**Project kick-off: granule-spreading farm drone**

Rice growers and their contractors spread fertiliser and seed on flooded fields, where a tractor can't go and a person on foot is slow. They want an electric multirotor that carries, meters and throws granules. We plan 100 a year.

**Work**
- Payload 16 kg, from fertiliser to light seed of 0.25 kg per litre.
- Spread up to 25 kg a minute over a swath of at least 4 m. Flow must stop within 1 s of a command.
- At least 7 minutes of loaded hover, with 20 % of the charge left.
- Take-off mass at most 45 kg. Peak thrust at least 1.7 times the take-off weight, for gusts.

**Size and handling**
- At most 2.7 m across the rotor tips, to lift off from a farm track.
- Folds by hand, with no loose parts, to stow in a 1.4 m square.
- Filled from bags standing on the ground: openings below 0.7 m.
- At least 70 mm clear under the spreader, for stubble.
- Survives a level landing at three times its loaded weight.

**Must fit**
Our customers' battery pack: 12 cells, 44.4 V, 22 Ah, 330 A at most, 6 kg. Its hard case measures 140 x 80 x 386 mm, with a handle on top, leads at the front and a 6.5 mm locating hole in the right side. It is changed in the field without tools.

**Environment**
Rain, mud, fertiliser dust, vibration, rough handling at the field's edge.

**Cost and making**
Aim for 6,500 euro a machine without battery. We are a small-series machining and sheet-metal shop that also buys in plastic parts. We can't work carbon composite, and no single tool may cost more than 25,000 euro.

The designer's answer:

**What the brief fixes**

I budget 24 kg for the aircraft with its battery, so 40 kg at take-off, or 392 N. The 1.7 reserve asks for 670 N. I design for 200 N a rotor on four rotors, 800 N in all. That is the load case for the arms.

A landing at three times the weight puts 40 x 9.81 x 3 / 4 = 294 N on each of four legs. Light seed sets the hopper's size: 16 / 0.25 = 64 litres.

**Four large rotors or six small ones**

With motors on a 1,500 mm diagonal, four 900 mm propellers stand about 1,055 mm apart and reach 2.39 m over the tips. Six rotors on the same circle would stand about 750 mm apart, so their propellers could be only some 700 mm. That gives 2.3 m² of disc against 2.5 m², and costs two more arms, motors and controllers. Six might survive a dead motor; four can't. I take four for hover time and cost.

**Arms that fold over a wide hopper**

The hopper must be wide and low to be filled from the ground, so its wings lie under the arms. An arm folding downward would strike them. The arms therefore fold sideways, about an upright pin 17 mm beside the tube's axis.

Carbon is ruled out by our shop, so the tubes are 6061-T6 aluminium, sawn and drilled: 50 x 1.5 mm inside the fold, 40 x 1.5 mm outside.
- At the outer clamp, 200 N x 575 mm / 2,690 mm³ = 43 MPa.
- The 7 mm antenna-lead hole sees about 40 MPa nominal, and some 120 MPa at its edge.
- The outer tube sees 200 x 323 / 1,683 = 38 MPa where it leaves the fold.

The fold carries 200 N x 393 mm = 79 N m. A latch on one side would leave the pin working in its lugs. A threaded sleeve instead pulls the two turned halves together all round. It screws off, slides back along the arm and stays there. The spring pin's friction holds a folded arm.

**A frame of two plates**

Laser-cut plates of 2.5 and 2 mm stand 60 mm apart, joined by the arm clamps. Each arm has two clamps, 60 mm apart. The arms rise 2°, so each clamp has a taller and a shorter half. Turned over, the same two milled shapes serve the inner and outer clamps, which saves two more part numbers. The upper plate is open only over the power board.

**Motors and propellers**

Hover needs about 4 N m a rotor at 2,800 rpm. The bought outrunner sets are rated for that and give 8 N m at peak, driving directly. We turn the bases, bells and shafts ourselves; each shaft runs in two 6901 bearings. Ribs in the bell blow air through the stator. The 100 A controller sits under the motor on the pod's milled aluminium floor, which takes its heat.

Each blade pivots on a 10 mm bolt held at both ends, and pulls about 3.5 kN at 3,800 rpm. Blades are moulded in glass-filled nylon, one mould for each hand.

**Hopper, legs and battery in one stack**

Side tanks would need two outlets and could empty unevenly. One central hopper feeds a single throat. It is rotationally moulded in HDPE, because a blow mould of this size wouldn't fit the tool limit. The legs pass through it in welded liners, and nylon collars hang it on them, so the payload goes through the legs to the lower plate rather than through the white covers.

Legs are 20 x 1.5 mm tube, splayed 18.5°. Without help from the hopper or a brace, a hard landing would give 294 N x 197 mm / 375 mm³ = 154 MPa at the socket, against about 240 MPa yield. But the same 58 N m would bend the lower plate past yield: 58 N m / (149 mm x 2.5² / 6) = 374 MPa, even over half its width. So a brace ties each pair of legs, 58 mm inward of the skids. That leaves 294 N x 58 mm = 17 N m in the leg at the brace and at most half of it at the socket, or 94 MPa across the plate's middle, where openings leave 87 mm a leg. Turned round, the rear pair's nylon clamps also serve the front.

The battery slides in from the front, into a well in the hopper's top. A folded sheet tray under the frame carries it. An index plunger enters the locating hole, and a strap holds the front end.

**Metering and throwing**

A blower would throw granules too, but it takes power all the time and needs ducts that fertiliser clogs. I use a 240 mm disc with eight vanes. At 0.5 kg/s and 700 rpm it needs 0.5 x 73 x 0.12² = 0.53 N m, and I allow 0.22 N m for agitator and seals. The motor gives 0.23 N m, or 0.86 N m through the 60:16 belt, before losses.

The same shaft turns an agitator through a 6:1 reducer. A friction clutch slips at about 2.2 N m, below the reducer's 2.5 N m.

Above the disc, an acetal gate with four slots turns 45° under a stainless plate. A waterproof 2 N m servo drives it at 3:1. Motor, servo and board lie in a dry box at the side, and the belt reaches the shaft through a closed tunnel. The housing is sintered nylon: 100 a year doesn't pay for a mould with so many inner walls.

**Leads, rain and dust**

Power and signal leads run inside the arms. Folding draws 17 x π/2 = 27 mm of lead past the pin, and waves in the outer tube hold 36 mm. The spreader's lead runs down the right front leg. Each battery plug carries one pole, so pulling either isolates the aircraft. There is no main fuse, because a blown one would drop it; the pack's own protection guards that path. The disc motor has its own fuse, so the gate can still shut when it blows. Circuit boards are to be varnished, which the model doesn't specify yet.

**Assembly and service**

The lower plate takes clamps, leg sockets and electronics, then the upper plate. Complete arms slide into the clamps and are tightened. Covers and battery tray follow, then hopper, legs and the bench-built spreader, which three screws hold on the hopper's neck. None of them stands straight ahead, where the front brace would bar its key. The braces come next, and only then is the spreader's lead drawn out of its leg, because the brace's clamp slides up over that hole. Propellers go on last. Four screws free the canopy once the antennas are off; five free the belt's hatch once the disc, its hub and the shaft's V-ring are off.

**Check against the brief**

- Payload 16 kg: carried by the budget. The hopper holds about 79 litres by estimate, to be tested by filling.
- Take-off mass: not shown yet. The budget is 40 kg, but a count of the aluminium pieces suggests nearer 43.0 kg, only 2 kg under the limit of 45. Every piece and lead has to be summed, then weighed.
- Thrust: 800 / 392 = 2.0, or 1.9 at the heavier mass, if each rotor reaches its 200 N. To be tested. Scaled from hover it takes 5.3 kW x 2.04^1.5 / 44.4 V = 348 A, over the pack's 330 A, so the motor controllers must be capped. The 1.7 takes some 295 A at the heavier mass, for seconds.
- Hover: 977 Wh x 0.8 / 5.3 kW = 8.9 minutes, about 8 at the heavier mass, against 7. Met by calculation. At that mass the motors need some 4.3 N m against their rated 4, so the aircraft must come down to 40 kg or take stronger motor sets, and their heat is to be tested.
- Span: met, 2.39 m against 2.7 m.
- Folding: met, about 1.25 m square against 1.4 m, over the lamps with the blades swung in; the sleeves stay on the arms.
- Filling height: met, 0.58 m against 0.7 m.
- Clearance: met, 82 mm against 70 mm, under the disc's screws, and still 75 mm if the skids' foam is squeezed until the tees touch the ground.
- Rate and swath: the drive is sized for 30 kg a minute; flow and swath are to be tested.
- Gate: 45° at 120°/s takes 0.4 s of the 1 s allowed. Met by calculation; closing on packed granules is to be tested.
- Landing: the leg tubes hold by the sum above even without the braces, with 166 MPa at the heavier mass, and with the braces the lower plate holds too, with 101 MPa; the skids, the nylon tees, brace clamps and hopper collars, and the thin plate round the leg sockets, are to be tested.
- Battery change without tools: met, as plunger, strap and plugs work by hand. The case fits its tray, 140 mm in 143 mm; where its locating hole sits has to be asked of the buyer.
- Rain, mud, dust and rough handling: to be tested.
- Vibration: missed, because nothing yet catches a sleeve that shakes loose; the rest is to be tested.
- Cost: not costed; a priced parts list and mould quotes have to show 6,500 euro a machine and 25,000 euro a tool. Aluminium tube, shared clamp shapes, a rotational mould and sintered nylon serve it, and the tool limit.

Weak spots, all still open:
- One failed rotor brings the aircraft down. So the flight controller fences it in over ground cleared of people, with a margin for a failing machine's travel that leaves the field's edge unspread. That margin is still to be worked out and tested before release.
- Hand torque preloads a fold to only about 0.6 kN, while peak thrust asks for some 3.3 kN at its edge. The sleeve carries the rest as working load. Even hover asks for 1.6 kN, so the faces can part in flight: the sleeve needs a hand-worked clamp that gives over 3.3 kN, and wear there needs testing. If it works loose the aircraft falls, so before release each sleeve needs a catch against turning back. That need is missed. Only 10° of slack in a catch would open the fold by 2 mm x 10 / 360 = 0.06 mm, so how it holds the sleeve at whatever angle the hand leaves it, and still lets go by hand in mud, has to be worked out and tried.
- The wings' floors slope only 23°, so the last seed relies on vibration. They need a steeper slope or a shaker.
- Full flow at 1,300 rpm needs the disc drive's 1.2 N m peak, so it can't be held for long. If 700 rpm covers less than 4 m, the disc needs a stronger motor.

The model doesn't have the sleeves' clamps or catches yet.

design.py (build123d, millimetres) builds the pieces and their assembly, and ends with product, the parts list, where each made piece names the folder of its shop programs. Its other words: bodies: what moves as one, the first standing still; joins: how the copies of a body hold; joints: a tree, each at 0 in the pose drawn; stops: copies that meet at the end of a range; couples: gears, screws, belts and cables; cables: drawn only; order: each copy with the way it comes from, and how far; show: about six seconds of the product at work; yearly: how many are made in a year; spec: the ratings, loads, sizes and flows of such a product; drives: what moves each axis; tools: tool points with their payload; balances: it walks, flies, swims or balances; unit: two parts of one bought reducer or screw. Part 1 of 4:

FILE: design.py
"""Granule-spreading quadcopter: four folding arms, a winged hopper and a disc spreader.

The skids run along y, the hopper's wings along x, and the battery goes in from -y.
"""
import functools
import math

from build123d import *


UP = (Align.CENTER, Align.CENTER, Align.MIN)
DOWN = (Align.CENTER, Align.CENTER, Align.MAX)
CUT = Mode.SUBTRACT
SIDES = (-1, 1)
PITCH = {3: 0.5, 4: 0.7, 5: 0.8, 6: 1, 8: 1.25, 12: 1.5}  # ISO metric threads
CLEAR = {3: 3.4, 4: 4.5, 5: 5.5, 6: 6.6}  # ISO 273 clearance holes
EDGE = 0.5  # lead-in chamfer
SLIP = 0.1  # play between machined faces
TUBE_SLIP, BORE_SLIP = 0.2, 0.3  # play round a stock tube, and inside it
PRINT_SLIP = 0.5  # play in a printed socket
PRESS = 0.02  # a dowel's hole is this much under


def sin(angle):
    return math.sin(math.radians(angle))


def cos(angle):
    return math.cos(math.radians(angle))


def tan(angle):
    return math.tan(math.radians(angle))


def polar(radius, angle):
    return radius * cos(angle), radius * sin(angle)


def corners(x, y):
    return [(i * x, j * y) for i in SIDES for j in SIDES]


# ---- Arms. Along an arm x points outward from the middle of the aircraft, and z up.
ARM_TURNS = (45, 135, 225, 315)
ARM_Z, DIHEDRAL = 680, 2  # height of an arm's axis between its two clamps
MOTOR_U = 750
CLAMP_U, CLAMP_SPAN = 140, 60
CLAMP_W, CLAMP_T, CLAMP_BOLTS, CLAMP_GAP = 70, 10, 60, 0.8
CLAMP_SCREW_V = 14  # the screw that keeps each half on its plate while an arm is slid in or out
FRAME_GAP = 60  # between the frame plates
CLAMP_STEP = CLAMP_SPAN / 2 / cos(DIHEDRAL)
CLAMP_TALL, CLAMP_SHORT = (FRAME_GAP / 2 + s * CLAMP_SPAN / 2 * tan(DIHEDRAL) for s in (1, -1))
PIN_D, PIN_HOLE = 4, 4.2  # ISO 2338 dowels and M4 screws that clock the tubes
STUB_D, ARM_D, TUBE_WALL = 50, 40, 1.5
STUB_U = 98  # inner end
COLLAR_U, COLLAR_D, COLLAR_L = 216, 68, 16
MAST_D, MAST_BORE, MAST_L, MAST_TIP, MAST_EDGE = 8, 4, 96, 7, 0.8
MAST_THREAD, MAST_TOP_THREAD = 18, 10
MAST_Z = STUB_D / 2 + 1
LEAD_HOLE, MAST_LINER = 7, (3.2, 4.2, 20)  # under the mast; bore, outside and length of the sleeve that guards the lead there
ANTENNA_D, ANTENNA_H = 68, 15

# ---- Fold. Its pieces have z along the arm, from the plane where the halves meet.
FOLD_U, FOLD_ANGLE = 357, 90
NOSE_D, FOLD_BORE, FOLD_WEB, FOLD_MOUTH = 48, 20, 10, 2  # the mouths of the bores are chamfered for the leads
ROOT_L, ROOT_BORE, ROOT_SHOULDER, ROOT_BOLT = 84, 41, 32, 74
THREAD_D, THREAD_PITCH, THREAD_FROM, THREAD_TO, THREAD_EDGE = 52, 2, 13, 28, 1.4  # M52 x 2 on the root
KNUCKLE_V, KNUCKLE_L, KNUCKLE_W, KNUCKLE_PLAY = 17, 6.5, 12, 0.1
KNUCKLE_R = KNUCKLE_L - 0.1
KNUCKLE_DEPTH = NOSE_D / 2 - KNUCKLE_V  # the recess's floor stops the fold
LUG_V, RECESS_V = 11, 5  # where lugs and recesses begin
HINGE_D, HINGE_L, HINGE_WALL, HINGE_SLOT, HINGE_SPOT = 6, 26, 1.2, 0.7, 7  # ISO 8752 spring pin: its grip in the tip's lug, about 5 N m, keeps a folded arm
TIP_NOSE, TIP_L, TIP_PIN, BARREL_D = 25, 70, 17, 44
SLEEVE_D, SLEEVE_MOUTH, SLEEVE_END, SLEEVE_TAPER, SLEEVE_SMALL = 56, 25, 63, 13, 49
SLEEVE_THREAD, SLEEVE_RELIEF, SLEEVE_TRAVEL = 10, 4, 36  # lengths of its thread and of the relief behind it, and how far it frees the fold
BRAKE_Z, BRAKE_CORD, BRAKE_GROOVE, BRAKE_W = 30, 2, 47.4, 2.8  # the O-ring that brakes the sleeve, but can't replace a catch, and its groove

# ---- Motor pod. Its pieces stand on the motor's axis where that meets the tube's.
POD_R, POD_TAIL, POD_W, POD_WALL, POD_EDGE = 52, 92, 64, 2, 1
FLOOR_Z, POD_Z, POD_TOP, POD_ROOF = 21, 23.5, 59, 3.5
SADDLE_FROM, SADDLE_TO, SADDLE_W, SADDLE_GAP = -50, 44, 46, 0.5
DUCT_FROM, DUCT_W, DUCT_Z, DUCT_X, DUCT_D = -80, 26, 17, -62, 18  # the leads' way up from the tube
POD_PIN_X, POD_THREAD = -45, 10
STRAP_XS, STRAP_BOLTS, STRAP_T, STRAP_EAR, STRAP_FOOT, STRAP_FOOT_W = (-27, 21), 56, 14, 6, 31, 12
STRAP_WALL = 3
BOSS_D, TOOL_R = 10, 5.5  # screw bosses, and the inside corners that the cutter leaves
STRAP_SPOTS = [(x, s * STRAP_BOLTS / 2) for x in STRAP_XS for s in SIDES]
POD_SPOTS = [(x, s * y) for x, y in ((32, 34), (-86, 26)) for s in SIDES]
FOOT_FROM, FOOT_TO, FOOT_W, FOOT_T = -50, 33, 36, 2
ESC_X, ESC_SIZE, ESC_EAR = 3, (70, 40, 20), 2
BIG_BULLET, SMALL_BULLET, COAX_PLUG = (8, 14, 5.5), (6, 14, 4), (3.6, 7, 2.4)  # outside, length and pin of the round plugs
SIGNAL_PLUG, PLUG_DEPTH = (4.5, 8, 5), 4
ESC_SUPPLY, ESC_PHASES, ESC_SIGNAL, ESC_LAMP = [(-4.5, 13), (4.5, 13)], [(-12.8, z) for z in (3.5, 10, 16.5)], (12.5, 13), (0, 5.5)  # y and z of the sockets in its rear face
PHASE_X, PHASE_D, PHASE_LEAD = -38.5, 12, 3.5
PHASE_SPOTS = [polar(2.5, a) for a in (-60, 180, 60)]  # in their grommet
LAMP_AT, LAMP_LEAN, LAMP_H, LAMP_WALL = (56, 0, -5), 12, 13, 1.5
LAMP_TOP, LAMP_BOTTOM, LAMP_WIDE, LAMP_NARROW, LAMP_R = 30, -33, 56, 20, 9
LAMP_PLUG, LAMP_SCREW_X, LAMP_POSTS, LAMP_POST_H, LAMP_BOARD_Y, LAMP_BOARD_D = 12, 38, 22, 3, 6, 32
LAMP_BOARD_HOLE, LAMP_PADS = 2.4, 4.2

# ---- Motor. z runs up from the underside of its base.
MOTOR_SINK = 1  # the base's pilot in the pod
BASE_D, BASE_T, BASE_BOLTS, BASE_TUBE, BASE_H, BASE_LIP = 60, 7, 48, 32, 29, 21
BASE_SPOTS = [polar(BASE_BOLTS / 2, a) for a in ARM_TURNS]
MOTOR_BEARING, BEARING_Z = (12, 24, 6, 15.8), 21  # 6901: bore, outside, width, inner ring
MOTOR_SEAT_D, WAVE_H = MOTOR_BEARING[1] - 0.01, 0.8  # an M7 seat
STATOR_D, STATOR_Z, STATOR_H, STATOR_TEETH, COIL_END = 96, 9, 14, 36, 3.5
RING_D, RING_WALL, RING_Z, RING_H, MAGNETS = 106, 2, 6, 20, 42  # the cooling air leaves under it
BELL_D, BELL_RIM, BELL_TOP, BELL_FLAT, BELL_UNDER, BELL_HUB = 112, 31, 39, 50, 31, 17
BELL_Z, BELL_SPIGOT, BELL_ROOM = RING_Z + RING_H, 2, 98
HUB_NOSE_Z = BEARING_Z + MOTOR_BEARING[2] + WAVE_H
VENTS, VENT_D, VENT_R = 8, 14, 37
FAN_FROM, FAN_H, FAN_T, FAN_CORNER = 22, 3, 3, 4.5  # the ribs between the vents, which blow through the stator
SHAFT_HEAD, SHAFT_HEAD_H, SHAFT_END, SHAFT_PRESS = 16, 2.5, 3.5, 0.03
CLIP_GROOVE, CLIP_W = 11.5, 1.1  # DIN 471, 12 x 1

# ---- Propeller
PROP_D, PIVOT_X = 900, 35
HUB_W, HUB_T, HUB_BOLTS, HUB_PLAY, PLATE_T = 34, 6, 22, 0.5, 3
HUB_SPOTS = corners(HUB_BOLTS / 2, HUB_BOLTS / 2)
EYE_D, EYE_T, EYE_BORE = 30, 9, 10.2
EYE_WALL, EYE_WEB = 3.7, 3.5  # eye and neck are cored from both faces
FLUTES, FLUTE_W, FLUTE_L, FLUTE_PITCH, FLUTE_FLAT, FLUTE_RAMP = 4, 2.6, 43, 6.1, 27, 6  # the flutes in the neck run out on a ramp
PIVOT_D, PIVOT_PRESS, PIVOT_PLAY = 10, 0.03, 0.05  # the bolt's shank is tight in the hub and close in the plate, both reamed
PIVOT_HEAD, PIVOT_HEAD_H, PIVOT_SINK, PIVOT_STUD, PIVOT_NIP = 13, 1.5, 1, 10.5, 0.3  # the shank ends just under the plate's top, so that the nut sets the friction
WIDE_WASHER = (6.4, 18, 1.6)  # ISO 7093, M6
WASHER_D, WASHER_T = 28, 0.5
POST_X, POST_H = PIVOT_X - EYE_D / 2 - HUB_PLAY, EYE_T + 2 * WASHER_T
BLADE_SWING = 180 - math.degrees(math.atan2(HUB_W / 2, PIVOT_X - POST_X) + math.asin(EYE_D / 2 / math.hypot(HUB_W / 2, PIVOT_X - POST_X)))
# From the pivot: station, leading edge, trailing edge, pitch angle, thickness, and how far the section is the neck's oval, these are glass-filled nylon
BLADE_ROWS = [(3, 14.2, -14.2, 0, 8.6, 1), (17, 15, -15, 0, 7.9, 1), (34, 17.5, -19.5, 1, 5.5, 1), (58, 22, -29, 12, 5.3, 0.5), (92, 27, -43, 19, 5.2, 0), (140, 27, -43, 16, 4.8, 0),
              (220, 23, -36, 11, 4.4, 0), (300, 18, -28, 8, 3.6, 0), (370, 12, -21, 7, 2.8, 0), (402, 6, -17, 6, 2.2, 0), (PROP_D / 2 - PIVOT_X, -4, -14, 6, 1.6, 0)]
BLADE_CAMBER, BLADE_EDGE = 0.04, 0.9
PROP_TURNS = (-30, -42, 24, 59)


def clamp_spots(*across, sides=SIDES):
    """Places in a frame plate at the inner and outer clamps of each arm, so far beside its axis."""
    return [(u * cos(a) - v * sin(a), u * sin(a) + v * cos(a)) for a in ARM_TURNS for u in [CLAMP_U + s * CLAMP_SPAN / 2 for s in sides] for v in across]


# ---- Body
PLATE_HALF, PLATE_CORNER, LOWER_T, UPPER_T = 149, 185, 2.5, 2
LOWER_Z, UPPER_Z = ARM_Z - FRAME_GAP / 2 - LOWER_T, ARM_Z + FRAME_GAP / 2
CLINCH_HOLE = 5.4  # for M4 self-clinching nuts
LEAD_WINDOW_Y, LEAD_WINDOW = -64, (76, 28, 12)  # the battery leads pass down through the lower plate here; width, length and corner radius
CLAMP_SPOTS, HALF_SPOTS, STUB_SPOTS = clamp_spots(-CLAMP_BOLTS / 2, CLAMP_BOLTS / 2), clamp_spots(CLAMP_SCREW_V), clamp_spots(0, sides=[-1])
COVER_DRAFT, CANOPY_WALL, TUB_WALL, NOTCH_D = 3, 1.8, 1.6, 52
PILLAR_L, PILLAR_SPOTS, SEALING_T, SEALING_GAP = 40, corners(95, 25), 1, 0.85
CANOPY_Z, CANOPY_HALF, CANOPY_CORNER, CANOPY_R = 655, 168, 205, 8
CANOPY_H = UPPER_Z + UPPER_T + PILLAR_L + CANOPY_WALL - CANOPY_Z
SHOULDER_H, SHOULDER_ANGLE, ROOF_FLAT, ROOF_ANGLE = 57, 40, 70, 4
SPACER_L, TRAY_SPOTS = 15, corners(85, 118)
TUB_Z, TUB_H, TUB_HALF, TUB_CORNER, TUB_R = LOWER_Z - SPACER_L - TUB_WALL, 52, 164, 201, 5
TUB_FLOOR, TUB_ANGLE, TUB_SLOT = 139, 42, (46, 32)
NOTCH_Z = ARM_Z + (CANOPY_CORNER - CLAMP_U) * tan(DIHEDRAL)
RELIEF_X, RELIEF_Y, RELIEF_PITCH, RELIEF_SIZE = 65.5, -143, 19, (32, 10, 12)  # the clamps of the battery leads
MAIN_D, RELIEF_GROOVE = 5.5, 4.8  # 10 AWG silicone lead, and the depth that it is squeezed to
RELIEF_SPOTS = [(s * RELIEF_X, RELIEF_Y) for s in SIDES]
GROMMET_XS, GROMMET_Z, GROMMET_D = [x + s * RELIEF_PITCH / 2 for x, _ in RELIEF_SPOTS for s in SIDES], 645, 12
GROMMET_Y = TUB_HALF - (TUB_Z + TUB_H - GROMMET_Z) * tan(COVER_DRAFT)
AERIAL_X, AERIAL_D, AERIAL_L, AERIAL_OUT, AERIAL_STUD = 70, 8, 50, 8, 7  # the radio's two aerials hang from the tub's rear wall, on M6 x 0.75

# ---- Electronics
BOARD_HALF, BOARD_CORNER, BOARD_T, BOARD_POST, BOARD_SPOTS = 68, 78, 2, 8, corners(58, 24)
BOARD_Z = LOWER_Z + LOWER_T + BOARD_POST
BOARD_TOP = BOARD_Z + BOARD_T
BOARD_HOLE, THIN_BOARD = 3.2, 1.6
OUTLET_R, OUTLET_PITCH, OUTLET_SIZE, OUTLET_PLUG = 60, 11, (10, 21, 16), 10  # XT90
AUX_TURNS, AUX_R, AUX_PITCH, AUX_SIZE, AUX_PLUG = (0, 90), 56, 5, (6, 11, 9), 7  # XT30: the spreader, the power module
INLET_XS, INLET_Y, INLET_PITCH = (-17, 17), -56, 14
OUTLET_HOLE, AUX_HOLE, INLET_HOLE = 6, 2.7, 4.4  # plated
OUTLET_TAIL, AUX_TAIL, TAIL_L = 5.8, 2.5, 4  # the sockets' solder tails
PILOT_SIZE, PAD_SIZE, PAD_SPOTS = (40, 58, 18), (10, 10, 4), corners(13, 22)
POWER_AT, POWER_SIZE = (0, 118), (52, 34, 16)
RADIO_AT, RADIO_SIZE = (-115, 0), (30, 46, 13)

# ---- Battery
BATTERY_W, BATTERY_H, BATTERY_FRONT, BATTERY_BACK, BATTERY_Z = 140, 80, -254, 132, 548
HANDLE_Y, HANDLE_W, HANDLE_H, HANDLE_BAR = -180, 90, 53, 8
TRAY_T, TRAY_R, TRAY_INSIDE, TRAY_FLANGE = 1.5, 2, 143, 96
TRAY_FROM, TRAY_TO, TRAY_TONGUE, TRAY_STOP_W, TRAY_STOP_H = -140, 128, 132, 80, 30
TRAY_H = TUB_Z - BATTERY_Z
TRAY_WINDOWS, TRAY_WINDOW = (-150, -45, 60), (90, 80)
BAND_Y, BAND_W, BAND_T, BAND_NOTCH = -222, 25, 1.5, 5
LATCH_Y, LATCH_Z, LATCH_PIN, LATCH_TRAVEL = -100, 604, 6, 8  # an index plunger on the tray's right wall
LATCH_FLANGE, LATCH_BODY, LATCH_KNOB = (40, 16, 4.5), (13, 18), (21, 14)  # the barrel and the knob by diameter and length
LATCH_SPOTS, STUD_D = [(s * 15, 0) for s in SIDES], 4  # self-clinching studs, flush inside
CUSHION_Y, CUSHION_SIZE = 90, (100, 25, 4)  # foam under the tub that presses the battery's rear end down
PLUG_SIZE, PLUG_PITCH = (13, 26, 28), 13  # 8 mm pins
PLUG_SPOTS = [((-30, -292, 562), -25), ((58, -292, 574), -35)]  # where the plugs hang, and their slant

# ---- Landing gear. Along a leg z runs up from the skid's axis.
LEG_D, LEG_Y, SPLAY = 20, 72, 18.5
SKID_X, SKID_Z, SKID_L = 338, 20, 650
FOAM_D, FOAM_WALL, FOAM_L = 40, 10.5, 222  # its bore grips the skid by 1
FITTING_D, FITTING_L, PAD_D = 27, 28, 9
TEE_L, TEE_H, LEG_START, TEE_BOLT = 44, 46, 12, 34
BRACE_Z, BRACE_OFFSET, HANGER_Z, LEAD_Z = 192, 22, 362, 170
SOCKET_L, SOCKET_FLANGE, SOCKET_W, SOCKET_BOSS, SOCKET_T, SOCKET_END, SOCKET_BOLT = 42, 44, 28, 26, 10, 8, 30
SOCKET_SPOTS, LEG_HOLE = corners(8, 16.5), 10
TAB_W, TAB_T, TAB_Z, TAB_BOLT_Z, TAB_HOLE = 22, 5, 319, 330, 8  # the wide hole and a packing washer take up the moulding's scatter


def along_leg(z):
    return (z - SKID_Z) / cos(SPLAY)


def leg_x(z):
    return SKID_X - (z - SKID_Z) * tan(SPLAY)


LEG_TOP = along_leg(LOWER_Z)
BRACE_L = 2 * round(leg_x(BRACE_Z) + FITTING_L / 2)

# ---- Hopper. Heights are above the ground.
HOPPER_WALL, BELLY_X, WING_Z, DECK_Z = 2.5, 200, 571, 583
# Height, half width, half depth, corner radius, length of the blend at that height
HOPPER_ROWS = [(199, 69, 69, 68, 0), (306, BELLY_X, 256, 50, 20), (384, BELLY_X, 297, 38, 28), (445, 172, 298, 30, 4), (551, 418, 260, 120, 9), (WING_Z, 418, 258, 120, 0)]
DECK_ROWS = [(556, 176, 246, 30, 0), (DECK_Z, 174, 245, 30, 0)]
HOPPER_RIM, DECK_FOOT = 8, 3
NECK_R, NECK_BLEND, NECK_EDGE, THROAT_TOP, THROAT_R = 64, 2, 5, 170, 54
WELL_W, WELL_Z, WELL_BACK, WELL_R, WELL_RIM = 158, 541, 146, 8, 6
LINER_D, LINER_WALL, LINER_Z = 28, 2, 452
FILL_X, FILL_D = 260, 143  # as near to the belly as the deck allows
LID_THREAD, LID_PITCH, LID_DEEP, LID_D, RING_FLANGE, LID_WALL = 134, 3, 16, 152, 160, 2.5
LID_RUN_OUT = 1.5 * LID_PITCH
GASKET_T, GASKET_GAP, NECK_SEAL, LID_SEAL = 3, 2.2, 5, 3  # foam, squeezed by a good quarter, and its widths
SEAT_W, GRIP_L, MOULD_DRAFT, MOULD_FILLET = 2, 116, 0.7, 0.7  # the rim that a lid is screwed down on, and the lid's grip
NECK_END, NECK_PLAY = THROAT_TOP + GASKET_GAP, 1
RIVET_HOLE, RIVET_HEAD, RIVET_FLANGE, RIVET_L = 9, 1.5, 16, 14  # slotted M6 rivet nuts for plastics

# ---- Spreader. Heights are above the ground.
RIM_D, RIM_Z, SKIRT_R, SKIRT_Z, CONE_R, CONE_Z, SHELL = 270, 108, 108, 124, 76, 193, 2
BOX_FROM, BOX_TO, BOX_W, BOX_TOP = 60, 181, 92, 183
CASE_R, CASE_Z, COLUMN_D = 25, 129, 44
TUNNEL_W, TUNNEL_Z, TUNNEL_RIDGE, TUNNEL_PITCH = 45, 127, 145, 37
THROAT_T, GATE_T, GATE_PLAY, GATE_TURN = 2, 4, 0.6, 45
THROAT_Z = THROAT_TOP - THROAT_T
GATE_Z = THROAT_Z - GATE_T - GATE_PLAY
SLOT_FROM, SLOT_TO, SLOT_ANGLE, SLOTS = 26, 52, 38, 4  # alike to both sides of the flight line
MODULE, GATE_TEETH, PINION_TEETH, SECTOR, BACKLASH = 2, 60, 20, range(-9, 2), 0.6
SERVO_X = MODULE * (GATE_TEETH + PINION_TEETH) / 2
LOCK_TURNS, LOCK_Z, LOCK_R = (45, 165, 315), 181, 73.5  # three M6 screws pass through the neck, unevenly spaced so that it fits one way, and with room for a key beside the braces
LOCK_HOLE, LOCK_INSERT, LOCK_SINK, LOCK_WASHER = 6.2, (7, 8), 13, (6.4, 12, 1.6)  # in the neck; the insert's outside and length; room for head and washer; ISO 7089
SPINDLE_D, SPINDLE_COLLAR, SPINDLE_FLAT, SPINDLE_TOP = 8, 11, 3, 181
SPINDLE_BEARING, BEARING_ZS, SEAL_Z = (8, 22, 7, 12.5), (132, 148), 160  # 608
BORE_GROOVE = 23  # DIN 472, 22 x 1
SEAT_D, JOURNAL_D = SPINDLE_BEARING[1] - 0.08, SPINDLE_D + 0.005  # the bearings are pressed into nylon, and onto k5
REDUCER_D, REDUCER_FLANGE, REDUCER_H, REDUCER_RATIO = 28, 42, 33, 6
REDUCER_SPOTS = [polar(17.5, a) for a in (0, 120, 240)]
AGITATOR_Z, AGITATOR_R, AGITATOR_W, AGITATOR_DROP, AGITATOR_BEND = THROAT_TOP + REDUCER_H + 3, 42, 14, 28, 3
CLUTCH_D, CLUTCH_T = 16, 1.5  # two keyed bronze washers pinch the agitator, which slips at about 2.2 N m
DISC_SPRING, CLUTCH_CAP = (8.2, 16, 0.9, 1), (4.3, 12, 1)  # DIN 2093 A 16: bore, outside, thickness, and its height of 1.25 squeezed for 970 N; ISO 7093, M4
CLUTCH_Z, CLUTCH_H = AGITATOR_Z - CLUTCH_T, 2 * CLUTCH_T + THROAT_T + 2 * DISC_SPRING[3]
BELT_PITCH, BELT_W, BELT_TEETH, BELT_Z, BIG_TEETH, SMALL_TEETH, DRIVE_X = 2, 10, 190, 115.5, 60, 16, 151.35  # GT2
PULLEY_FACE, PULLEY_FLANGE, BIG_FLANGE, BIG_HUB, SMALL_HUB = BELT_W + 1, 1, 42, 7, 6  # between the flanges, their thickness and diameter, and the hubs' lengths
PULLEY_HUB_Z, KEY_WAY = PULLEY_FACE / 2 + PULLEY_FLANGE, 8  # above the belt's middle; the notch for the big pulley's set screw and its key
BIG_SET_Z, SMALL_SET_Z = (PULLEY_HUB_Z + hub / 2 for hub in (BIG_HUB, SMALL_HUB))
DRIVE_D, DRIVE_L, DRIVE_PILOT, DRIVE_SHAFT, DRIVE_BOLTS = 50, 46, 22, 5, 31  # holes and pilot of NEMA 17
SERVO_POST, SERVO_ROOF, SERVO_SHOULDER, SERVO_TOP, DECK_T = 18, 10, 12.4, 15.2, 2
PINION_T, PINION_HUB, PINION_HUB_H, PINION_TOP = 3, 9, 3, GATE_Z + GATE_T - 0.5
SPLINE_TEETH, SPLINE_D, SPLINE_ROOT, SPLINE_PLAY = 25, 5.9, 5.4, 0.04  # the 25T output of a standard servo
SERVO_Z = PINION_TOP - PINION_T - PINION_HUB_H - SERVO_SHOULDER
SERVO_SEAL = (13.2, 19.2, 2)  # bore and outside of the foam ring between servo and partition, and the gap that it fills
PARTITION_Z, POCKET_TOP, POCKET_PORT = SERVO_Z + SERVO_ROOF + SERVO_SEAL[2], 173, 8  # the pinion's wet pocket, and the port for its screw and for flushing it
CHASSIS_TOP = SERVO_Z - SERVO_POST
SERVO_SPOTS = [(SERVO_X + x, y) for x in (-5, 5) for y in (-34.85, 14.65)]
CHASSIS_SPOTS = [(x, s * 37) for x in (100, 148) for s in SIDES]
DRIVER_X, DRIVER_SIZE, DRIVER_POST, DRIVER_HOLES = 108.5, (32, 64), 10, [(-11, -27), (11, 27)]
SUPPLY_PLUG, MOTOR_PLUG, SERVO_PLUG = (5.5, -26), (10, 3.5), (-5, 27)  # JST VH, VH and XH, on the board
DRIVER_TOP = CHASSIS_TOP + DRIVER_POST + THIN_BOARD
HATCH_T, HATCH_GAP, HATCH_FOAM, HATCH_SEAL, HATCH_STOP = 1.5, 1.4, 2, 5, 7  # the hatch is screwed onto stops; thickness and width of its gasket
HATCH_SPOTS = [(-CASE_R - HATCH_STOP / 2 - EDGE, 0), *[(x, s * (BOX_W / 2 + HATCH_STOP / 2 + EDGE)) for x in (70, 168) for s in SIDES]]
HATCH_Z = RIM_Z - HATCH_GAP - HATCH_T
INLET_AT, INLET_WALL, PILOT = (-30, 156), 3, 2.4  # the lead's socket in the box's end; pilot of a 2.9 tapping screw
DISC_D, DISC_Z, DISC_T, VANES, VANE_H, VANE_T, VANE_SWEEP = 240, 84, 2.5, 8, 14, 2, 32
DISC_HUB, DISC_FLANGE, DISC_FLANGE_T, DISC_HUB_H, DISC_BOLTS, DISC_SET_Z = 20, 42, 6, 14, 31, 10
DISC_SPOTS = [polar(DISC_BOLTS / 2, a) for a in ARM_TURNS]
SPINDLE_Z = DISC_Z  # its lower end centres the disc


# ---- Shared features

def half_section(points):
    """The outline of a turned shape, from (radius, z) points."""
    with BuildSketch(Plane.XZ) as outline:
        Polygon(*points, align=None)
    return outline.sketch


def octagon(half, corner):
    with BuildSketch() as outline:
        Rectangle(2 * half, 2 * half)
        Rectangle(2 * corner, 2 * corner, rotation=45, mode=Mode.INTERSECT)
    return outline.sketch


def fan(radius, half_angle):
    with BuildSketch() as shape:
        with BuildLine():
            CenterArc((0, 0), radius, -half_angle, 2 * half_angle)
            Polyline(polar(radius, half_angle), (0, 0), polar(radius, -half_angle))
        make_face()
    return shape.sketch


def tapped(d, depth):
    """A blind tapped hole down from each current location, drilled three pitches deeper."""
    Cylinder(d / 2, depth, align=DOWN, mode=CUT)
    Cylinder((d - PITCH[d]) / 2, depth + 3 * PITCH[d], align=DOWN, mode=CUT)


def cross_hole(d, z, axis="Y", length=200):
    with Locations((0, 0, z)):
        Cylinder(d / 2, length, rotation=(90, 0, 0) if axis == "Y" else (0, 90, 0), mode=CUT)


def tube(d, wall, length):
    Cylinder(d / 2, length, align=UP)
    Cylinder(d / 2 - wall, length, align=UP, mode=CUT)


def wall_hole(d, z, side):
    """A hole through one wall of a tube, on its +x or -x side."""
    with Locations(Pos(0, 0, z) * Rot(0, side * 90, 0)):
        Cylinder(d / 2, STUB_D, align=UP, mode=CUT)


def gear_tooth(teeth):
    """One involute tooth of 20 degrees about +x, its flanks drawn as arcs."""
    pitch = MODULE * teeth / 2
    base, root, tip = pitch * cos(20), pitch - 1.25 * MODULE, pitch + MODULE
    involute = lambda r: math.degrees(math.tan(math.acos(base / r)) - math.acos(base / r))
    half = lambda r: 90 / teeth - math.degrees(BACKLASH / 4 / pitch) + involute(pitch) - involute(r)
    foot = max(base, root - 0.5)
    with BuildSketch() as tooth:
        with BuildLine():
            for s in SIDES:
                ThreePointArc(*[polar(r, s * half(r)) for r in (foot, pitch, tip)])
            Line(polar(tip, -half(tip)), polar(tip, half(tip)))
            Polyline(polar(foot, -half(foot)), polar(root - 2, -half(foot)), polar(root - 2, half(foot)), polar(foot, half(foot)))
        make_face()
    return tooth.sketch


# ---- Frame

def make_lower_plate():
    with BuildPart() as plate:
        with BuildSketch() as flat:
            add(octagon(PLATE_HALF, PLATE_CORNER))
            fillet(flat.vertices(), 8)
            with Locations(*CLAMP_SPOTS, *TRAY_SPOTS):
                Circle(CLINCH_HOLE / 2, mode=CUT)
            with Locations(*corners(leg_x(LOWER_Z), LEG_Y)):
                Circle(LEG_HOLE / 2, mode=CUT)
                with Locations(*SOCKET_SPOTS):
                    Circle(CLEAR[4] / 2, mode=CUT)
            with Locations(*HALF_SPOTS):
                Circle(CLEAR[4] / 2, mode=CUT)
            with Locations(*BOARD_SPOTS, *RELIEF_SPOTS):
                Circle(CLEAR[3] / 2, mode=CUT)
            with Locations((0, 8)):
                RectangleRounded(92, 96, 14, mode=CUT)  # lightening
            with Locations((0, LEAD_WINDOW_Y)):
                RectangleRounded(*LEAD_WINDOW, mode=CUT)
            with Locations((108, 0)):
                RectangleRounded(52, 70, 12, mode=CUT)  # lightening
        extrude(amount=LOWER_T)
    return plate.part


def make_upper_plate():
    with BuildPart() as plate:
        with BuildSketch() as flat:
            add(octagon(PLATE_HALF, PLATE_CORNER))
            add(octagon(BOARD_HALF + 10, BOARD_CORNER + 12), mode=CUT)  # over the board and its plugs
            fillet(flat.vertices(), 8)
            with Locations(*CLAMP_SPOTS, *HALF_SPOTS, *STUB_SPOTS, *PILLAR_SPOTS):
                Circle(CLEAR[4] / 2, mode=CUT)
        extrude(amount=UPPER_T)
    return plate.part


def clamp_seat(height):
    """The face of a clamp half that lies on a frame plate; its normal points away from the tube."""
    return Rot(0, DIHEDRAL, 0) * Pos(0, 0, -height) * Rot(180, 0, 0)


def clamp_outline(height):
    """Seen along the tube, before the seat is cut."""
    with BuildSketch(Plane.YZ) as outline:
        with Locations((0, -CLAMP_GAP / 2)):
            Rectangle(CLAMP_W, height + 1, align=(Align.CENTER, Align.MAX))
        Circle(STUB_D / 2, mode=CUT)
    return outline.sketch


def clamp_half(height, tapped_at):
    """Half of an arm clamp, about the tube's axis. Turned over, a lower half is the upper half of the other clamp."""
    with BuildPart() as half:
        extrude(clamp_outline(height), amount=CLAMP_T / 2, both=True)
        split(bisect_by=Plane(clamp_seat(height)), keep=Keep.BOTTOM)
        with Locations(clamp_seat(height)):
            with Locations(*[(0, -v) for v in tapped_at]):
                Hole(2)  # M4
            with Locations((0, -CLAMP_BOLTS / 2), (0, CLAMP_BOLTS / 2)):
                Hole(CLEAR[4] / 2)
    return half.part


TALL_CLAMP, SHORT_CLAMP = (CLAMP_TALL, (CLAMP_SCREW_V, 0)), (CLAMP_SHORT, (CLAMP_SCREW_V,))  # the tall half also takes the screw that locks the stub


def make_tall_clamp():
    return clamp_half(*TALL_CLAMP)


def make_short_clamp():
    return clamp_half(*SHORT_CLAMP)


def canopy_body(inset):
    """The canopy as a solid, running on below its rim: an octagon with bevelled shoulders and a roof in three facets."""
    below, r = 20, CANOPY_R
    with BuildPart() as body:
        with BuildSketch(Plane.XY.offset(-below)):
            add(octagon(*[size + below * tan(COVER_DRAFT) - r for size in (CANOPY_HALF, CANOPY_CORNER)]))
        extrude(amount=below + CANOPY_H - r, taper=COVER_DRAFT)
        for s in SIDES:
            shoulder = Plane((s * (CANOPY_HALF - SHOULDER_H * tan(COVER_DRAFT)), 0, SHOULDER_H), z_dir=(s * sin(SHOULDER_ANGLE), 0, cos(SHOULDER_ANGLE)))
            roof = Plane((0, s * ROOF_FLAT, CANOPY_H), z_dir=(0, s * sin(ROOF_ANGLE), cos(ROOF_ANGLE)))
            for facet in (shoulder, roof):
                split(bisect_by=facet.offset(-r), keep=Keep.BOTTOM)
        offset(amount=r - inset, kind=Kind.ARC)
    return body.part


def arm_notches(z, toward):
    """Four notches for the arms, open to the rim."""
    for turn in ARM_TURNS[:2]:
        with BuildSketch(Plane((0, 0, z), x_dir=(-sin(turn), cos(turn), 0), z_dir=(cos(turn), sin(turn), 0))) as notch:
            with Locations((0, toward * NOTCH_D / 2)):
                SlotCenterToCenter(NOTCH_D, NOTCH_D, rotation=90)
        extrude(notch.sketch, amount=2 * CANOPY_HALF, both=True, mode=CUT)


def make_canopy():
    with BuildPart() as canopy:
        add(canopy_body(0))
        add(canopy_body(CANOPY_WALL), mode=CUT)
        split(bisect_by=Plane.XY)
        arm_notches(NOTCH_Z - CANOPY_Z, -1)
        with Locations(*PILLAR_SPOTS):
            Hole(CLEAR[4] / 2)
    return canopy.part


def tub_body(inset):
    """The tub as a solid, running on above its rim."""
    above, r = 20, TUB_R
    with BuildPart() as body:
        with BuildSketch(Plane.XY.offset(r)):
            add(octagon(*[size - (TUB_H - r) * tan(COVER_DRAFT) - r for size in (TUB_HALF, TUB_CORNER)]))
        extrude(amount=TUB_H + above - r, taper=-COVER_DRAFT)
        for s in SIDES:
            split(bisect_by=Plane((s * TUB_FLOOR, 0, 0), z_dir=(s * sin(TUB_ANGLE), 0, -cos(TUB_ANGLE))).offset(-r), keep=Keep.BOTTOM)
        offset(amount=r - inset, kind=Kind.ARC)
    return body.part


def tub_slots():
    with BuildSketch() as slots:
        with Locations(*corners(leg_x(TUB_Z) + 2, LEG_Y)):
            RectangleRounded(*TUB_SLOT, 6)
    return slots.sketch


AERIALS = [Pos(s * AERIAL_X, GROMMET_Y, GROMMET_Z) * Rot(-90 - COVER_DRAFT, 0, 0) for s in SIDES]  # z looks out of the wall, y down


def make_tub():
    with BuildPart() as tub:
        add(tub_body(0))
        add(tub_body(TUB_WALL), mode=CUT)
        split(bisect_by=Plane.XY.offset(TUB_H), keep=Keep.BOTTOM)
        arm_notches(NOTCH_Z - TUB_Z, 1)
        extrude(tub_slots(), amount=TUB_H / 2, mode=CUT)  # for the leg sockets
        with Locations(*TRAY_SPOTS):
            Hole(CLEAR[4] / 2)
        with Locations(*[Pos(x, -GROMMET_Y, GROMMET_Z - TUB_Z) * Rot(90 + COVER_DRAFT, 0, 0) for x in GROMMET_XS]):
            Hole(GROMMET_D / 2, 4)
        with Locations(*[Pos(0, 0, -TUB_Z) * aerial for aerial in AERIALS]):
            Hole(CLEAR[6] / 2, 4)
    return tub.part


LATCH = Pos(TRAY_INSIDE / 2 + TRAY_T, LATCH_Y, LATCH_Z) * Rot(0, 90, 0)  # z looks out of the tray's wall


def make_battery_tray():
    """A hat section that hangs under the tub; z = 0 is the face that the battery lies on."""
    t, r, wall = TRAY_T, TRAY_R, TRAY_INSIDE / 2
    with BuildPart() as tray:
        with BuildSketch(Plane.XZ.offset(-TRAY_TO)) as hat:
            Polygon((0, -t), (wall + t, -t), (wall + t, TRAY_H - t), (TRAY_FLANGE, TRAY_H - t), (TRAY_FLANGE, TRAY_H), (wall, TRAY_H), (wall, 0), (0, 0), align=None)
            for x, z, radius in ((wall + t, -t, r + t), (wall, 0, r), (wall + t, TRAY_H - t, r), (wall, TRAY_H, r + t)):
                fillet(hat.vertices().sort_by_distance((x, z, 0))[0], radius)
            mirror(about=Plane.YZ)
        extrude(amount=TRAY_TO - TRAY_FROM)
        with BuildSketch(Plane.YZ) as stop:
            Polygon((TRAY_TO, -t), (BATTERY_BACK + t, -t), (BATTERY_BACK + t, TRAY_STOP_H), (BATTERY_BACK, TRAY_STOP_H), (BATTERY_BACK, 0), (TRAY_TO, 0), align=None)
            for y, z, radius in ((BATTERY_BACK + t, -t, r + t), (BATTERY_BACK, 0, r)):
                fillet(stop.vertices().sort_by_distance((y, z, 0))[0], radius)
        extrude(amount=TRAY_STOP_W / 2, both=True)
        extrude(tray_tongue(), amount=-t)
        extrude(tray_windows(), amount=-t, mode=CUT)
        with Locations(*TRAY_SPOTS):
            Hole(CLEAR[4] / 2)
        with Locations(Pos(0, 0, -BATTERY_Z) * LATCH):
            Hole(CLEAR[LATCH_PIN] / 2, 4)
            with Locations(*LATCH_SPOTS):
                Hole(STUD_D / 2, 4)
    return tray.part


def tray_tongue():
    """The floor's front end, notched for the strap."""
    with BuildSketch() as tongue:
        with Locations((0, TRAY_FROM)):
            Rectangle(TRAY_TONGUE, TRAY_FROM - BATTERY_FRONT, align=(Align.CENTER, Align.MAX))
        fillet(tongue.vertices().group_by(Axis.Y)[0], 8)
        with Locations((0, BAND_Y)):
            RectangleRounded(BATTERY_W + 2 * BAND_NOTCH, BAND_W + 16, 2)
        with Locations(*[(s * (BATTERY_W / 2 + BAND_NOTCH), BAND_Y) for s in SIDES]):
            Rectangle(2 * BAND_NOTCH, BAND_W + 1, mode=CUT)
    return tongue.sketch


def tray_windows():
    with BuildSketch() as windows:
        with Locations(*[(0, y) for y in TRAY_WINDOWS]):
            RectangleRounded(*TRAY_WINDOW, 12)
    return windows.sketch


def make_lead_clamp():
    """It squeezes two battery leads against the lower plate, which lies on z = 0."""
    with BuildPart() as clamp:
        Box(*RELIEF_SIZE, align=DOWN)
        fillet(clamp.edges().filter_by(Axis.Z), 2)
        with BuildSketch(Plane.XZ):
            with GridLocations(RELIEF_PITCH, 0, 2, 1):
                SlotOverall(2 * RELIEF_GROOVE, MAIN_D + PRINT_SLIP, rotation=90)
        extrude(amount=RELIEF_SIZE[1], both=True, mode=CUT)
        Hole(PILOT / 2)
    return clamp.part


def make_power_board():
    with BuildPart() as board:
        with BuildSketch():
            add(octagon(BOARD_HALF, BOARD_CORNER))
            with Locations(*BOARD_SPOTS):
                Circle(BOARD_HOLE / 2, mode=CUT)
            with PolarLocations(OUTLET_R, len(ARM_TURNS), ARM_TURNS[0]), GridLocations(0, OUTLET_PITCH, 1, 2):
                Circle(OUTLET_HOLE / 2, mode=CUT)
            with PolarLocations(AUX_R, len(AUX_TURNS), AUX_TURNS[0], AUX_TURNS[-1], endpoint=True), GridLocations(0, AUX_PITCH, 1, 2):
                Circle(AUX_HOLE / 2, mode=CUT)
            with Locations(*[(x, INLET_Y) for x in INLET_XS]), GridLocations(INLET_PITCH, 0, 2, 1):
                Circle(INLET_HOLE / 2, mode=CUT)
        extrude(amount=BOARD_T)
    return board.part


# ---- Arm. Tubes and turned pieces lie along z; fitted, their +x points down.

STUB_L, STUB_BOLT_Z, STUB_LEAD_Z = (u - STUB_U for u in (FOLD_U - ROOT_SHOULDER, FOLD_U - ROOT_BOLT, COLLAR_U))
STUB_LOCK_Z = CLAMP_U - CLAMP_STEP - STUB_U + STUB_D / 2 * tan(DIHEDRAL)
ARM_MOTOR_Z = MOTOR_U - FOLD_U - FOLD_WEB
ARM_L = ARM_MOTOR_Z + SADDLE_TO
ARM_WALL_HOLES = [(PIN_HOLE, TIP_PIN - FOLD_WEB, -1), (DUCT_D, ARM_MOTOR_Z + DUCT_X, -1), (PIN_HOLE, ARM_MOTOR_Z + POD_PIN_X, -1), (CLEAR[3], ARM_MOTOR_Z + LAMP_SCREW_X, 1)]  # diameter, place, side


def make_stub_tube():
    with BuildPart() as stub:
        tube(STUB_D, TUBE_WALL, STUB_L)
        wall_hole(PIN_HOLE, STUB_LOCK_Z, -1)
        wall_hole(LEAD_HOLE, STUB_LEAD_Z, -1)
        cross_hole(CLEAR[5], STUB_BOLT_Z, "X")
    return stub.part


def make_arm_tube():
    with BuildPart() as arm:
        tube(ARM_D, TUBE_WALL, ARM_L)
        for d, z, side in ARM_WALL_HOLES:
            wall_hole(d, z, side)
    return arm.part


def collar_profile():
    """Outside and inside, each from the outer face back."""
    r, bore, h = COLLAR_D / 2, (STUB_D + TUBE_SLIP) / 2, COLLAR_L / 2
    return [(r - 2, h), (r, h - 2), (r, EDGE - h), (r - EDGE, -h)], [(bore + EDGE, h), (bore, h - EDGE), (bore, -h)]


def turned(outside, inside):
    revolve(half_section([*outside, *inside[::-1]]), Axis.Z)


def make_arm_collar():
    with BuildPart() as collar:
        turned(*collar_profile())
        wall_hole(MAST_D, 0, -1)  # M8
        wall_hole(4, 0, 1)  # M4 set screw
    return collar.part


def make_mast():
    with BuildPart() as mast:
        tube(MAST_D, (MAST_D - MAST_BORE) / 2, MAST_L)  # M8 at both ends
        chamfer(mast.edges().filter_by(GeomType.CIRCLE).group_by(SortBy.RADIUS)[-1], MAST_EDGE)
    return mast.part


def root_profile():
    spigot, nose, crest, bore = (STUB_D - 2 * TUBE_WALL - BORE_SLIP) / 2, NOSE_D / 2, THREAD_D / 2, FOLD_BORE / 2
    outside = [(nose, KNUCKLE_L), (nose, -THREAD_FROM), (crest - THREAD_EDGE, -THREAD_FROM), (crest, -THREAD_FROM - THREAD_EDGE),
               (crest, -ROOT_SHOULDER), (spigot, -ROOT_SHOULDER), (spigot, EDGE - ROOT_L), (spigot - EDGE, -ROOT_L)]
    inside = [(bore + FOLD_MOUTH, KNUCKLE_L), (bore + FOLD_MOUTH, 0), (bore, -2 * FOLD_MOUTH), (bore, -FOLD_WEB),
              (ROOT_BORE / 2, -FOLD_WEB), (ROOT_BORE / 2, EDGE - ROOT_L), (ROOT_BORE / 2 + EDGE, -ROOT_L)]
    return outside, inside


def lug_outline(way):
    """A lug as seen along the pin: square toward the arm's middle, round toward its side."""
    with BuildSketch(Plane.YZ) as lug:
        with Locations((NOSE_D / 2, 0)):
            Rectangle(NOSE_D / 2, KNUCKLE_L, align=(Align.MAX, Align.MIN if way > 0 else Align.MAX))
        fillet(lug.vertices().sort_by_distance((NOSE_D, way * NOSE_D, 0))[0], KNUCKLE_R)
    return lug.sketch


def make_fold_root():
    slot = KNUCKLE_W + 2 * KNUCKLE_PLAY
    with BuildPart() as root:
        turned(*root_profile())
        with BuildPart(mode=CUT):  # all that stands beyond the plane, but the lugs
            Cylinder(NOSE_D, KNUCKLE_L, align=UP)
            extrude(lug_outline(1), amount=NOSE_D, both=True, mode=CUT)
            with Locations((0, LUG_V, 0)):
                Box(NOSE_D, NOSE_D, KNUCKLE_L, align=(Align.CENTER, Align.MAX, Align.MIN))
        with Locations((0, 0, -KNUCKLE_DEPTH)):
            Box(slot, NOSE_D, NOSE_D, align=(Align.CENTER, Align.MIN, Align.MIN), mode=CUT)
        with Locations((0, KNUCKLE_V, 0)):
            cross_hole(HINGE_D - PRESS, 0, "X")
        with Locations(Pos(-HINGE_L / 2, KNUCKLE_V, 0) * Rot(0, -90, 0)):
            Cylinder(HINGE_SPOT / 2, NOSE_D, align=UP, mode=CUT)  # spot face for the drill
        cross_hole(CLEAR[5], -ROOT_BOLT, "X")
    return root.part


def tip_profile():
    nose, barrel, socket, bore = NOSE_D / 2, BARREL_D / 2, (ARM_D + TUBE_SLIP) / 2, FOLD_BORE / 2
    outside = [(barrel - 0.8, TIP_L), (barrel, TIP_L - 2.5), (barrel, TIP_NOSE), (nose - 0.3, TIP_NOSE), (nose, TIP_NOSE - 0.3), (nose, -KNUCKLE_L)]
    inside = [(socket + EDGE, TIP_L), (socket, TIP_L - EDGE), (socket, FOLD_WEB), (bore, FOLD_WEB), (bore, 2 * FOLD_MOUTH), (bore + FOLD_MOUTH, 0), (bore + FOLD_MOUTH, -KNUCKLE_L)]
    return outside, inside


def make_fold_tip():
    with BuildPart() as tip:
        turned(*tip_profile())
        with BuildPart(mode=CUT):  # all that stands beyond the plane, but the lug
            Cylinder(NOSE_D, KNUCKLE_L, align=DOWN)
            extrude(lug_outline(-1), amount=KNUCKLE_W / 2, both=True, mode=CUT)
        for s in SIDES:  # recesses for the root's lugs
            with Locations((s * (KNUCKLE_W + NOSE_D) / 2, RECESS_V, 0)):
                Box(NOSE_D, NOSE_D, KNUCKLE_DEPTH, align=(Align.CENTER, Align.MIN, Align.MIN), mode=CUT)
        with Locations((0, KNUCKLE_V, 0)):
            cross_hole(HINGE_D - PRESS, 0, "X")
        wall_hole(PIN_D - PRESS, TIP_PIN, -1)
    return tip.part


def sleeve_profile():
    r, crest, bore, neck = SLEEVE_D / 2, THREAD_D / 2, (NOSE_D + SLIP) / 2, BARREL_D / 2 + SLIP
    outside = [(SLEEVE_SMALL / 2, SLEEVE_END), (r, SLEEVE_END - SLEEVE_TAPER), (r, EDGE - SLEEVE_MOUTH), (r - EDGE, -SLEEVE_MOUTH)]
    relief = SLEEVE_THREAD + SLEEVE_RELIEF - SLEEVE_MOUTH
    inside = [(neck, SLEEVE_END), (neck, TIP_NOSE + 0.3), (neck + 0.3, TIP_NOSE), (bore, TIP_NOSE), (bore, relief + EDGE), (bore + EDGE, relief), (crest, relief), (crest, -SLEEVE_MOUTH)]
    return outside, inside


SLEEVE_GROOVES = [(THREAD_D + 0.4, SLEEVE_THREAD - SLEEVE_MOUTH, SLEEVE_RELIEF), (BRAKE_GROOVE, BRAKE_Z - BRAKE_W / 2, BRAKE_W)]  # diameter, start, width


def make_lock_sleeve():
    """A union nut: it screws onto the root and pulls on the back of the tip's nose, which clamps the fold's faces together."""
    with BuildPart() as sleeve:
        turned(*sleeve_profile())
        for d, z, width in SLEEVE_GROOVES:
            with Locations((0, 0, z)):
                Cylinder(d / 2, width, align=UP, mode=CUT)
    return sleeve.part


# ---- Motor pod

@functools.cache
def pod_outline():
    with BuildSketch() as outline:
        Circle(POD_R)
        Rectangle(POD_TAIL, POD_W, align=(Align.MAX, Align.CENTER))
        fillet(outline.vertices().filter_by(lambda v: abs(v.Y) > 1), 6)
    return outline.sketch


@functools.cache
def pod_room():
    with BuildSketch() as room:
        add(pod_outline())
        offset(amount=-POD_WALL - TOOL_R)
        with Locations(*POD_SPOTS):
            Circle(BOSS_D / 2 - 1 + TOOL_R, mode=CUT)
        offset(amount=TOOL_R)
    return room.sketch


@functools.cache
def saddle_outline(duct):
    """The saddle with its four screw bosses, and with the duct behind it if asked."""
    with BuildSketch() as saddle:
        with Locations((SADDLE_FROM, 0)):
            Rectangle(SADDLE_TO - SADDLE_FROM, SADDLE_W, align=(Align.MIN, Align.CENTER))
        with Locations(*[(x, 0) for x in STRAP_XS]):
            SlotCenterToCenter(STRAP_BOLTS, BOSS_D, rotation=90)
        if duct:
            with Locations((DUCT_FROM, 0)):
                Rectangle(SADDLE_FROM - DUCT_FROM, DUCT_W, align=(Align.MIN, Align.CENTER))
        offset(amount=TOOL_R)
        offset(amount=-TOOL_R)
    return saddle.sketch


def make_pod_base():
    with BuildPart() as base:
        with BuildSketch(Plane.XY.offset(FLOOR_Z)):
            add(pod_outline())
        extrude(amount=POD_Z - FLOOR_Z)
        for duct, z in ((True, DUCT_Z), (False, SADDLE_GAP)):
            with BuildSketch(Plane.XY.offset(z)):
                add(saddle_outline(duct))
            extrude(amount=FLOOR_Z - z, dir=(0, 0, 1))
        cross_hole(ARM_D, 0, "X")
        for d, spots in ((4, STRAP_SPOTS), (CLEAR[4], POD_SPOTS), (DUCT_D, [(DUCT_X, 0)]), (PIN_D - PRESS, [(POD_PIN_X, 0)])):
            with Locations(*spots):
                Hole(d / 2)
    return base.part


def make_pod_shell():
    """An upturned cup; z = 0 is its rim."""
    h = POD_TOP - POD_Z
    with BuildPart() as shell:
        extrude(pod_outline(), amount=h, dir=(0, 0, 1))
        chamfer(shell.edges().group_by(Axis.Z)[-1], POD_EDGE)
        extrude(pod_room(), amount=h - POD_ROOF, dir=(0, 0, 1), mode=CUT)
        with Locations((PHASE_X, 0)):
            Hole(PHASE_D / 2)  # for the motor's leads
        with Locations((0, 0, h)):
            Cylinder((BASE_D + SLIP) / 2, MOTOR_SINK, align=DOWN, mode=CUT)
        Hole(BASE_LIP / 2)
        with Locations(*BASE_SPOTS):
            Hole(CLEAR[4] / 2)
        with Locations(*[Pos(x, y) * Rot(180, 0, 0) for x, y in POD_SPOTS]):
            tapped(4, POD_THREAD)
    return shell.part


@functools.cache
def strap_outline():
    """Seen along the tube, with y up."""
    with BuildSketch() as strap:
        Circle(ARM_D / 2 + STRAP_WALL)
        Rectangle(STRAP_BOLTS + BOSS_D, STRAP_EAR + SADDLE_GAP, align=(Align.CENTER, Align.MAX))
        Rectangle(STRAP_FOOT_W, STRAP_FOOT, align=(Align.CENTER, Align.MAX))
        fillet(strap.vertices().filter_by(lambda v: v.Y < -1 and abs(math.hypot(v.X, v.Y) - ARM_D / 2 - STRAP_WALL) < 0.01), 3)
        with Locations((0, -SADDLE_GAP)):
            Rectangle(POD_TAIL, POD_TAIL, align=(Align.CENTER, Align.MIN), mode=CUT)
        Circle(ARM_D / 2, mode=CUT)
    return strap.sketch


def make_pod_strap():
    with BuildPart() as strap:
        with BuildSketch(Plane.YZ):
            add(strap_outline())
        extrude(amount=STRAP_T / 2, both=True)
        with Locations((0, -STRAP_BOLTS / 2), (0, STRAP_BOLTS / 2)):
            Hole(CLEAR[4] / 2)
        Hole(2)  # M4 for the foot plate
    return strap.part

def make_foot_plate():
    with BuildPart() as plate:
        with BuildSketch():
            with Locations(((FOOT_FROM + FOOT_TO) / 2, 0)):
                RectangleRounded(FOOT_TO - FOOT_FROM, FOOT_W, 8)
            with Locations(*[(x, 0) for x in STRAP_XS]):
                Circle(CLEAR[4] / 2, mode=CUT)
            with Locations((sum(STRAP_XS) / 2, 0)):
                RectangleRounded(28, 20, 6, mode=CUT)
        extrude(amount=FOOT_T)
    return plate.part


LAMP_FACE = Pos(LAMP_AT) * Rot(0, LAMP_LEAN, 0) * Location(Plane.YZ)  # z looks out, y up


def shield(inset):
    with BuildSketch() as outline:
        Polygon((-LAMP_NARROW / 2, LAMP_BOTTOM), (LAMP_NARROW / 2, LAMP_BOTTOM), (LAMP_WIDE / 2, LAMP_TOP), (-LAMP_WIDE / 2, LAMP_TOP), align=None)
        fillet(outline.vertices(), LAMP_R)
        if inset:
            offset(amount=-inset)
    return outline.sketch


def make_lamp_holder():
    """A plug for the tube's end with a leaning back plate."""
    posts = [(s * LAMP_POSTS / 2, LAMP_BOARD_Y) for s in SIDES]
    plug = ARM_D / 2 - TUBE_WALL - PRINT_SLIP / 2
    with BuildPart() as holder:
        with Locations(Pos(SADDLE_TO, 0, 0) * Rot(0, 90, 0)):
            Cylinder(ARM_D / 2, 20, align=UP)
            Cylinder(plug, LAMP_PLUG, align=DOWN)
        chamfer(holder.faces().sort_by(Axis.X)[0].edges(), EDGE)
        split(bisect_by=Plane(LAMP_FACE), keep=Keep.BOTTOM)
        with BuildPart(mode=CUT):
            cross = Pos(SADDLE_TO, 0, 0) * Rot(0, 90, 0)
            with Locations(cross):
                Cylinder(plug - SHELL, 40)
            split(bisect_by=Plane(LAMP_FACE).offset(-SHELL), keep=Keep.BOTTOM)
            with Locations((LAMP_SCREW_X, 0, -plug)):
                Box(LAMP_PLUG, 7, 9, align=UP, mode=CUT)  # boss for the screw
        with BuildSketch(Plane(LAMP_FACE)):
            add(shield(0))
        extrude(amount=-SHELL)
        with BuildSketch(Plane(LAMP_FACE)):  # the rim that locates the lens
            add(shield(LAMP_WALL + PRINT_SLIP))
            add(shield(2 * LAMP_WALL + PRINT_SLIP), mode=CUT)
        extrude(amount=LAMP_WALL)
        with Locations(LAMP_FACE):
            with Locations(*posts):
                Cylinder(2.5, LAMP_POST_H, align=UP)
                Hole(0.9, 6)
            Hole(3.5, 6)  # for the leads
        with Locations((LAMP_SCREW_X, 0, -plug)):
            Hole(PILOT / 2, 10)
    return holder.part


def lens_body(inset):
    with BuildPart() as body:
        extrude(shield(inset), amount=LAMP_H - inset, dir=(0, 0, 1), taper=5)
        fillet(body.edges().group_by(Axis.Z)[-1], 4 - inset)
    return body.part


def make_lens():
    with BuildPart() as lens:
        add(lens_body(0))
        add(lens_body(LAMP_WALL), mode=CUT)
    return lens.part


def make_lamp_board():
    with BuildPart() as board:
        Cylinder(LAMP_BOARD_D / 2, THIN_BOARD, align=UP)
        with Locations((-LAMP_POSTS / 2, 0), (LAMP_POSTS / 2, 0)):
            Hole(LAMP_BOARD_HOLE / 2)
    return board.part


# ---- Motor and propeller

def base_profile():
    """From the underside up."""
    r, seat, stem = BASE_D / 2, MOTOR_SEAT_D / 2, BASE_TUBE / 2 - 0.02
    floor = BEARING_Z + MOTOR_BEARING[2]
    outside = [(r - EDGE, 0), (r, EDGE), (r, BASE_T), (stem + 3, BASE_T), (stem + 3, STATOR_Z), (stem, STATOR_Z), (stem, BASE_H - EDGE), (stem - EDGE, BASE_H)]
    return outside, [(seat + EDGE, 0), (seat, EDGE), (seat, floor), (BASE_LIP / 2, floor), (BASE_LIP / 2, BASE_H)]


def make_motor_base():
    with BuildPart() as base:
        turned(*base_profile())
        with Locations(*BASE_SPOTS):
            Hole(2)  # M4
    return base.part


def spacer_profile():
    r, length = MOTOR_BEARING[1] / 2 - 0.1, BEARING_Z - MOTOR_BEARING[2]
    return [(r - 0.3, length), (r, length - 0.3), (r, 0)], [(BASE_LIP / 2, length), (BASE_LIP / 2, 0)]


def make_bearing_spacer():
    with BuildPart() as spacer:
        turned(*spacer_profile())
    return spacer.part


def shaft_spacer_profile():
    r, bore, length = MOTOR_BEARING[3] / 2 - 0.15, (MOTOR_BEARING[0] + SLIP) / 2, BEARING_Z - MOTOR_BEARING[2]
    return [(r, length), (r, 0)], [(bore + EDGE, length), (bore, length - EDGE), (bore, 0)]


def make_shaft_spacer():
    with BuildPart() as spacer:
        turned(*shaft_spacer_profile())
    return spacer.part


def bell_profile():
    """From the top: the outside, the underside from the rim in, and the bore."""
    r, spigot, bore = BELL_D / 2, RING_D / 2 - RING_WALL - 0.02, MOTOR_BEARING[0] / 2
    outside = [(BELL_FLAT / 2, BELL_TOP), (r - 2, BELL_RIM + 1), (r, BELL_RIM - 1), (r, BELL_Z), (spigot, BELL_Z), (spigot, BELL_Z - BELL_SPIGOT + 0.3), (spigot - 0.3, BELL_Z - BELL_SPIGOT)]
    under = [(BELL_ROOM / 2, BELL_Z - BELL_SPIGOT), (BELL_ROOM / 2, BELL_UNDER - FAN_H), (FAN_FROM, BELL_UNDER - FAN_H), (FAN_FROM, BELL_UNDER),
             (BELL_HUB / 2, BELL_UNDER), (BELL_HUB / 2, HUB_NOSE_Z)]
    return outside + under, [(bore + EDGE, BELL_TOP), (bore, BELL_TOP - EDGE), (bore, HUB_NOSE_Z)]


def fan_bays():
    """The rooms between the fan's ribs, one under each vent."""
    with BuildSketch() as bay:
        add(fan(BELL_ROOM / 2 - EDGE, 180 / VENTS))
        Circle(FAN_FROM - FAN_CORNER, mode=CUT)
        with PolarLocations(0, 2, -180 / VENTS, 360 / VENTS, endpoint=True):
            Rectangle(BELL_ROOM, FAN_T, align=(Align.MIN, Align.CENTER), mode=CUT)
        fillet(bay.vertices(), FAN_CORNER)
    with BuildSketch(Plane.XY.offset(BELL_UNDER - FAN_H)) as bays:
        with PolarLocations(0, VENTS):
            add(bay.sketch)
    return bays.sketch


def make_motor_bell():
    with BuildPart() as bell:
        turned(*bell_profile())
        extrude(fan_bays(), amount=FAN_H, dir=(0, 0, 1), mode=CUT)
        with Locations(*HUB_SPOTS):
            Hole(2)  # M4
        with PolarLocations(VENT_R, VENTS):
            Hole(VENT_D / 2)
    return bell.part


def shaft_profile():
    r, head, top = MOTOR_BEARING[0] / 2, SHAFT_HEAD / 2, BELL_TOP + SHAFT_HEAD_H
    return [(r - EDGE, -SHAFT_END), (r, EDGE - SHAFT_END), (r, HUB_NOSE_Z - WAVE_H + 0.1), (r + SHAFT_PRESS / 2, HUB_NOSE_Z - 0.1), (r + SHAFT_PRESS / 2, BELL_TOP),
            (head, BELL_TOP), (head, top - EDGE), (head - EDGE, top)], [(0, -SHAFT_END), (0, top)]


def make_motor_shaft():
    with BuildPart() as shaft:
        turned(*shaft_profile())
        with BuildSketch():
            Circle(SHAFT_HEAD / 2)
            Circle(CLIP_GROOVE / 2, mode=CUT)
        extrude(amount=-CLIP_W, mode=CUT)
    return shaft.part


def hub_outline():
    with BuildSketch() as outline:
        SlotCenterToCenter(2 * PIVOT_X, EYE_D)
        with BuildSketch():
            Polygon(*[(s * x, s * y) for s in SIDES for x, y in ((POST_X, -HUB_W / 2), (PIVOT_X, -EYE_D / 2), (PIVOT_X, EYE_D / 2), (POST_X, HUB_W / 2))], align=None)
    return outline.sketch


def make_prop_hub():
    with BuildPart() as hub:
        extrude(hub_outline(), amount=HUB_T, dir=(0, 0, 1))
        Box(2 * POST_X, HUB_W, HUB_T + POST_H, align=UP)  # the post that the folded blades stop on
        Hole((SHAFT_HEAD + SLIP) / 2)
        with Locations(*HUB_SPOTS):
            Hole(CLEAR[4] / 2)
        with Locations((-PIVOT_X, 0), (PIVOT_X, 0)):
            Hole(PIVOT_D / 2)
            Cylinder(PIVOT_HEAD / 2 + EDGE, PIVOT_SINK, align=UP, mode=CUT)
    return hub.part


def make_prop_plate():
    with BuildPart() as plate:
        with BuildSketch():
            add(hub_outline())
            Circle(SHAFT_HEAD / 2, mode=CUT)
            with Locations(*HUB_SPOTS):
                Circle(CLEAR[4] / 2, mode=CUT)
            with Locations((-PIVOT_X, 0), (PIVOT_X, 0)):
                Circle(PIVOT_D / 2, mode=CUT)
        extrude(amount=PLATE_T)
    return plate.part
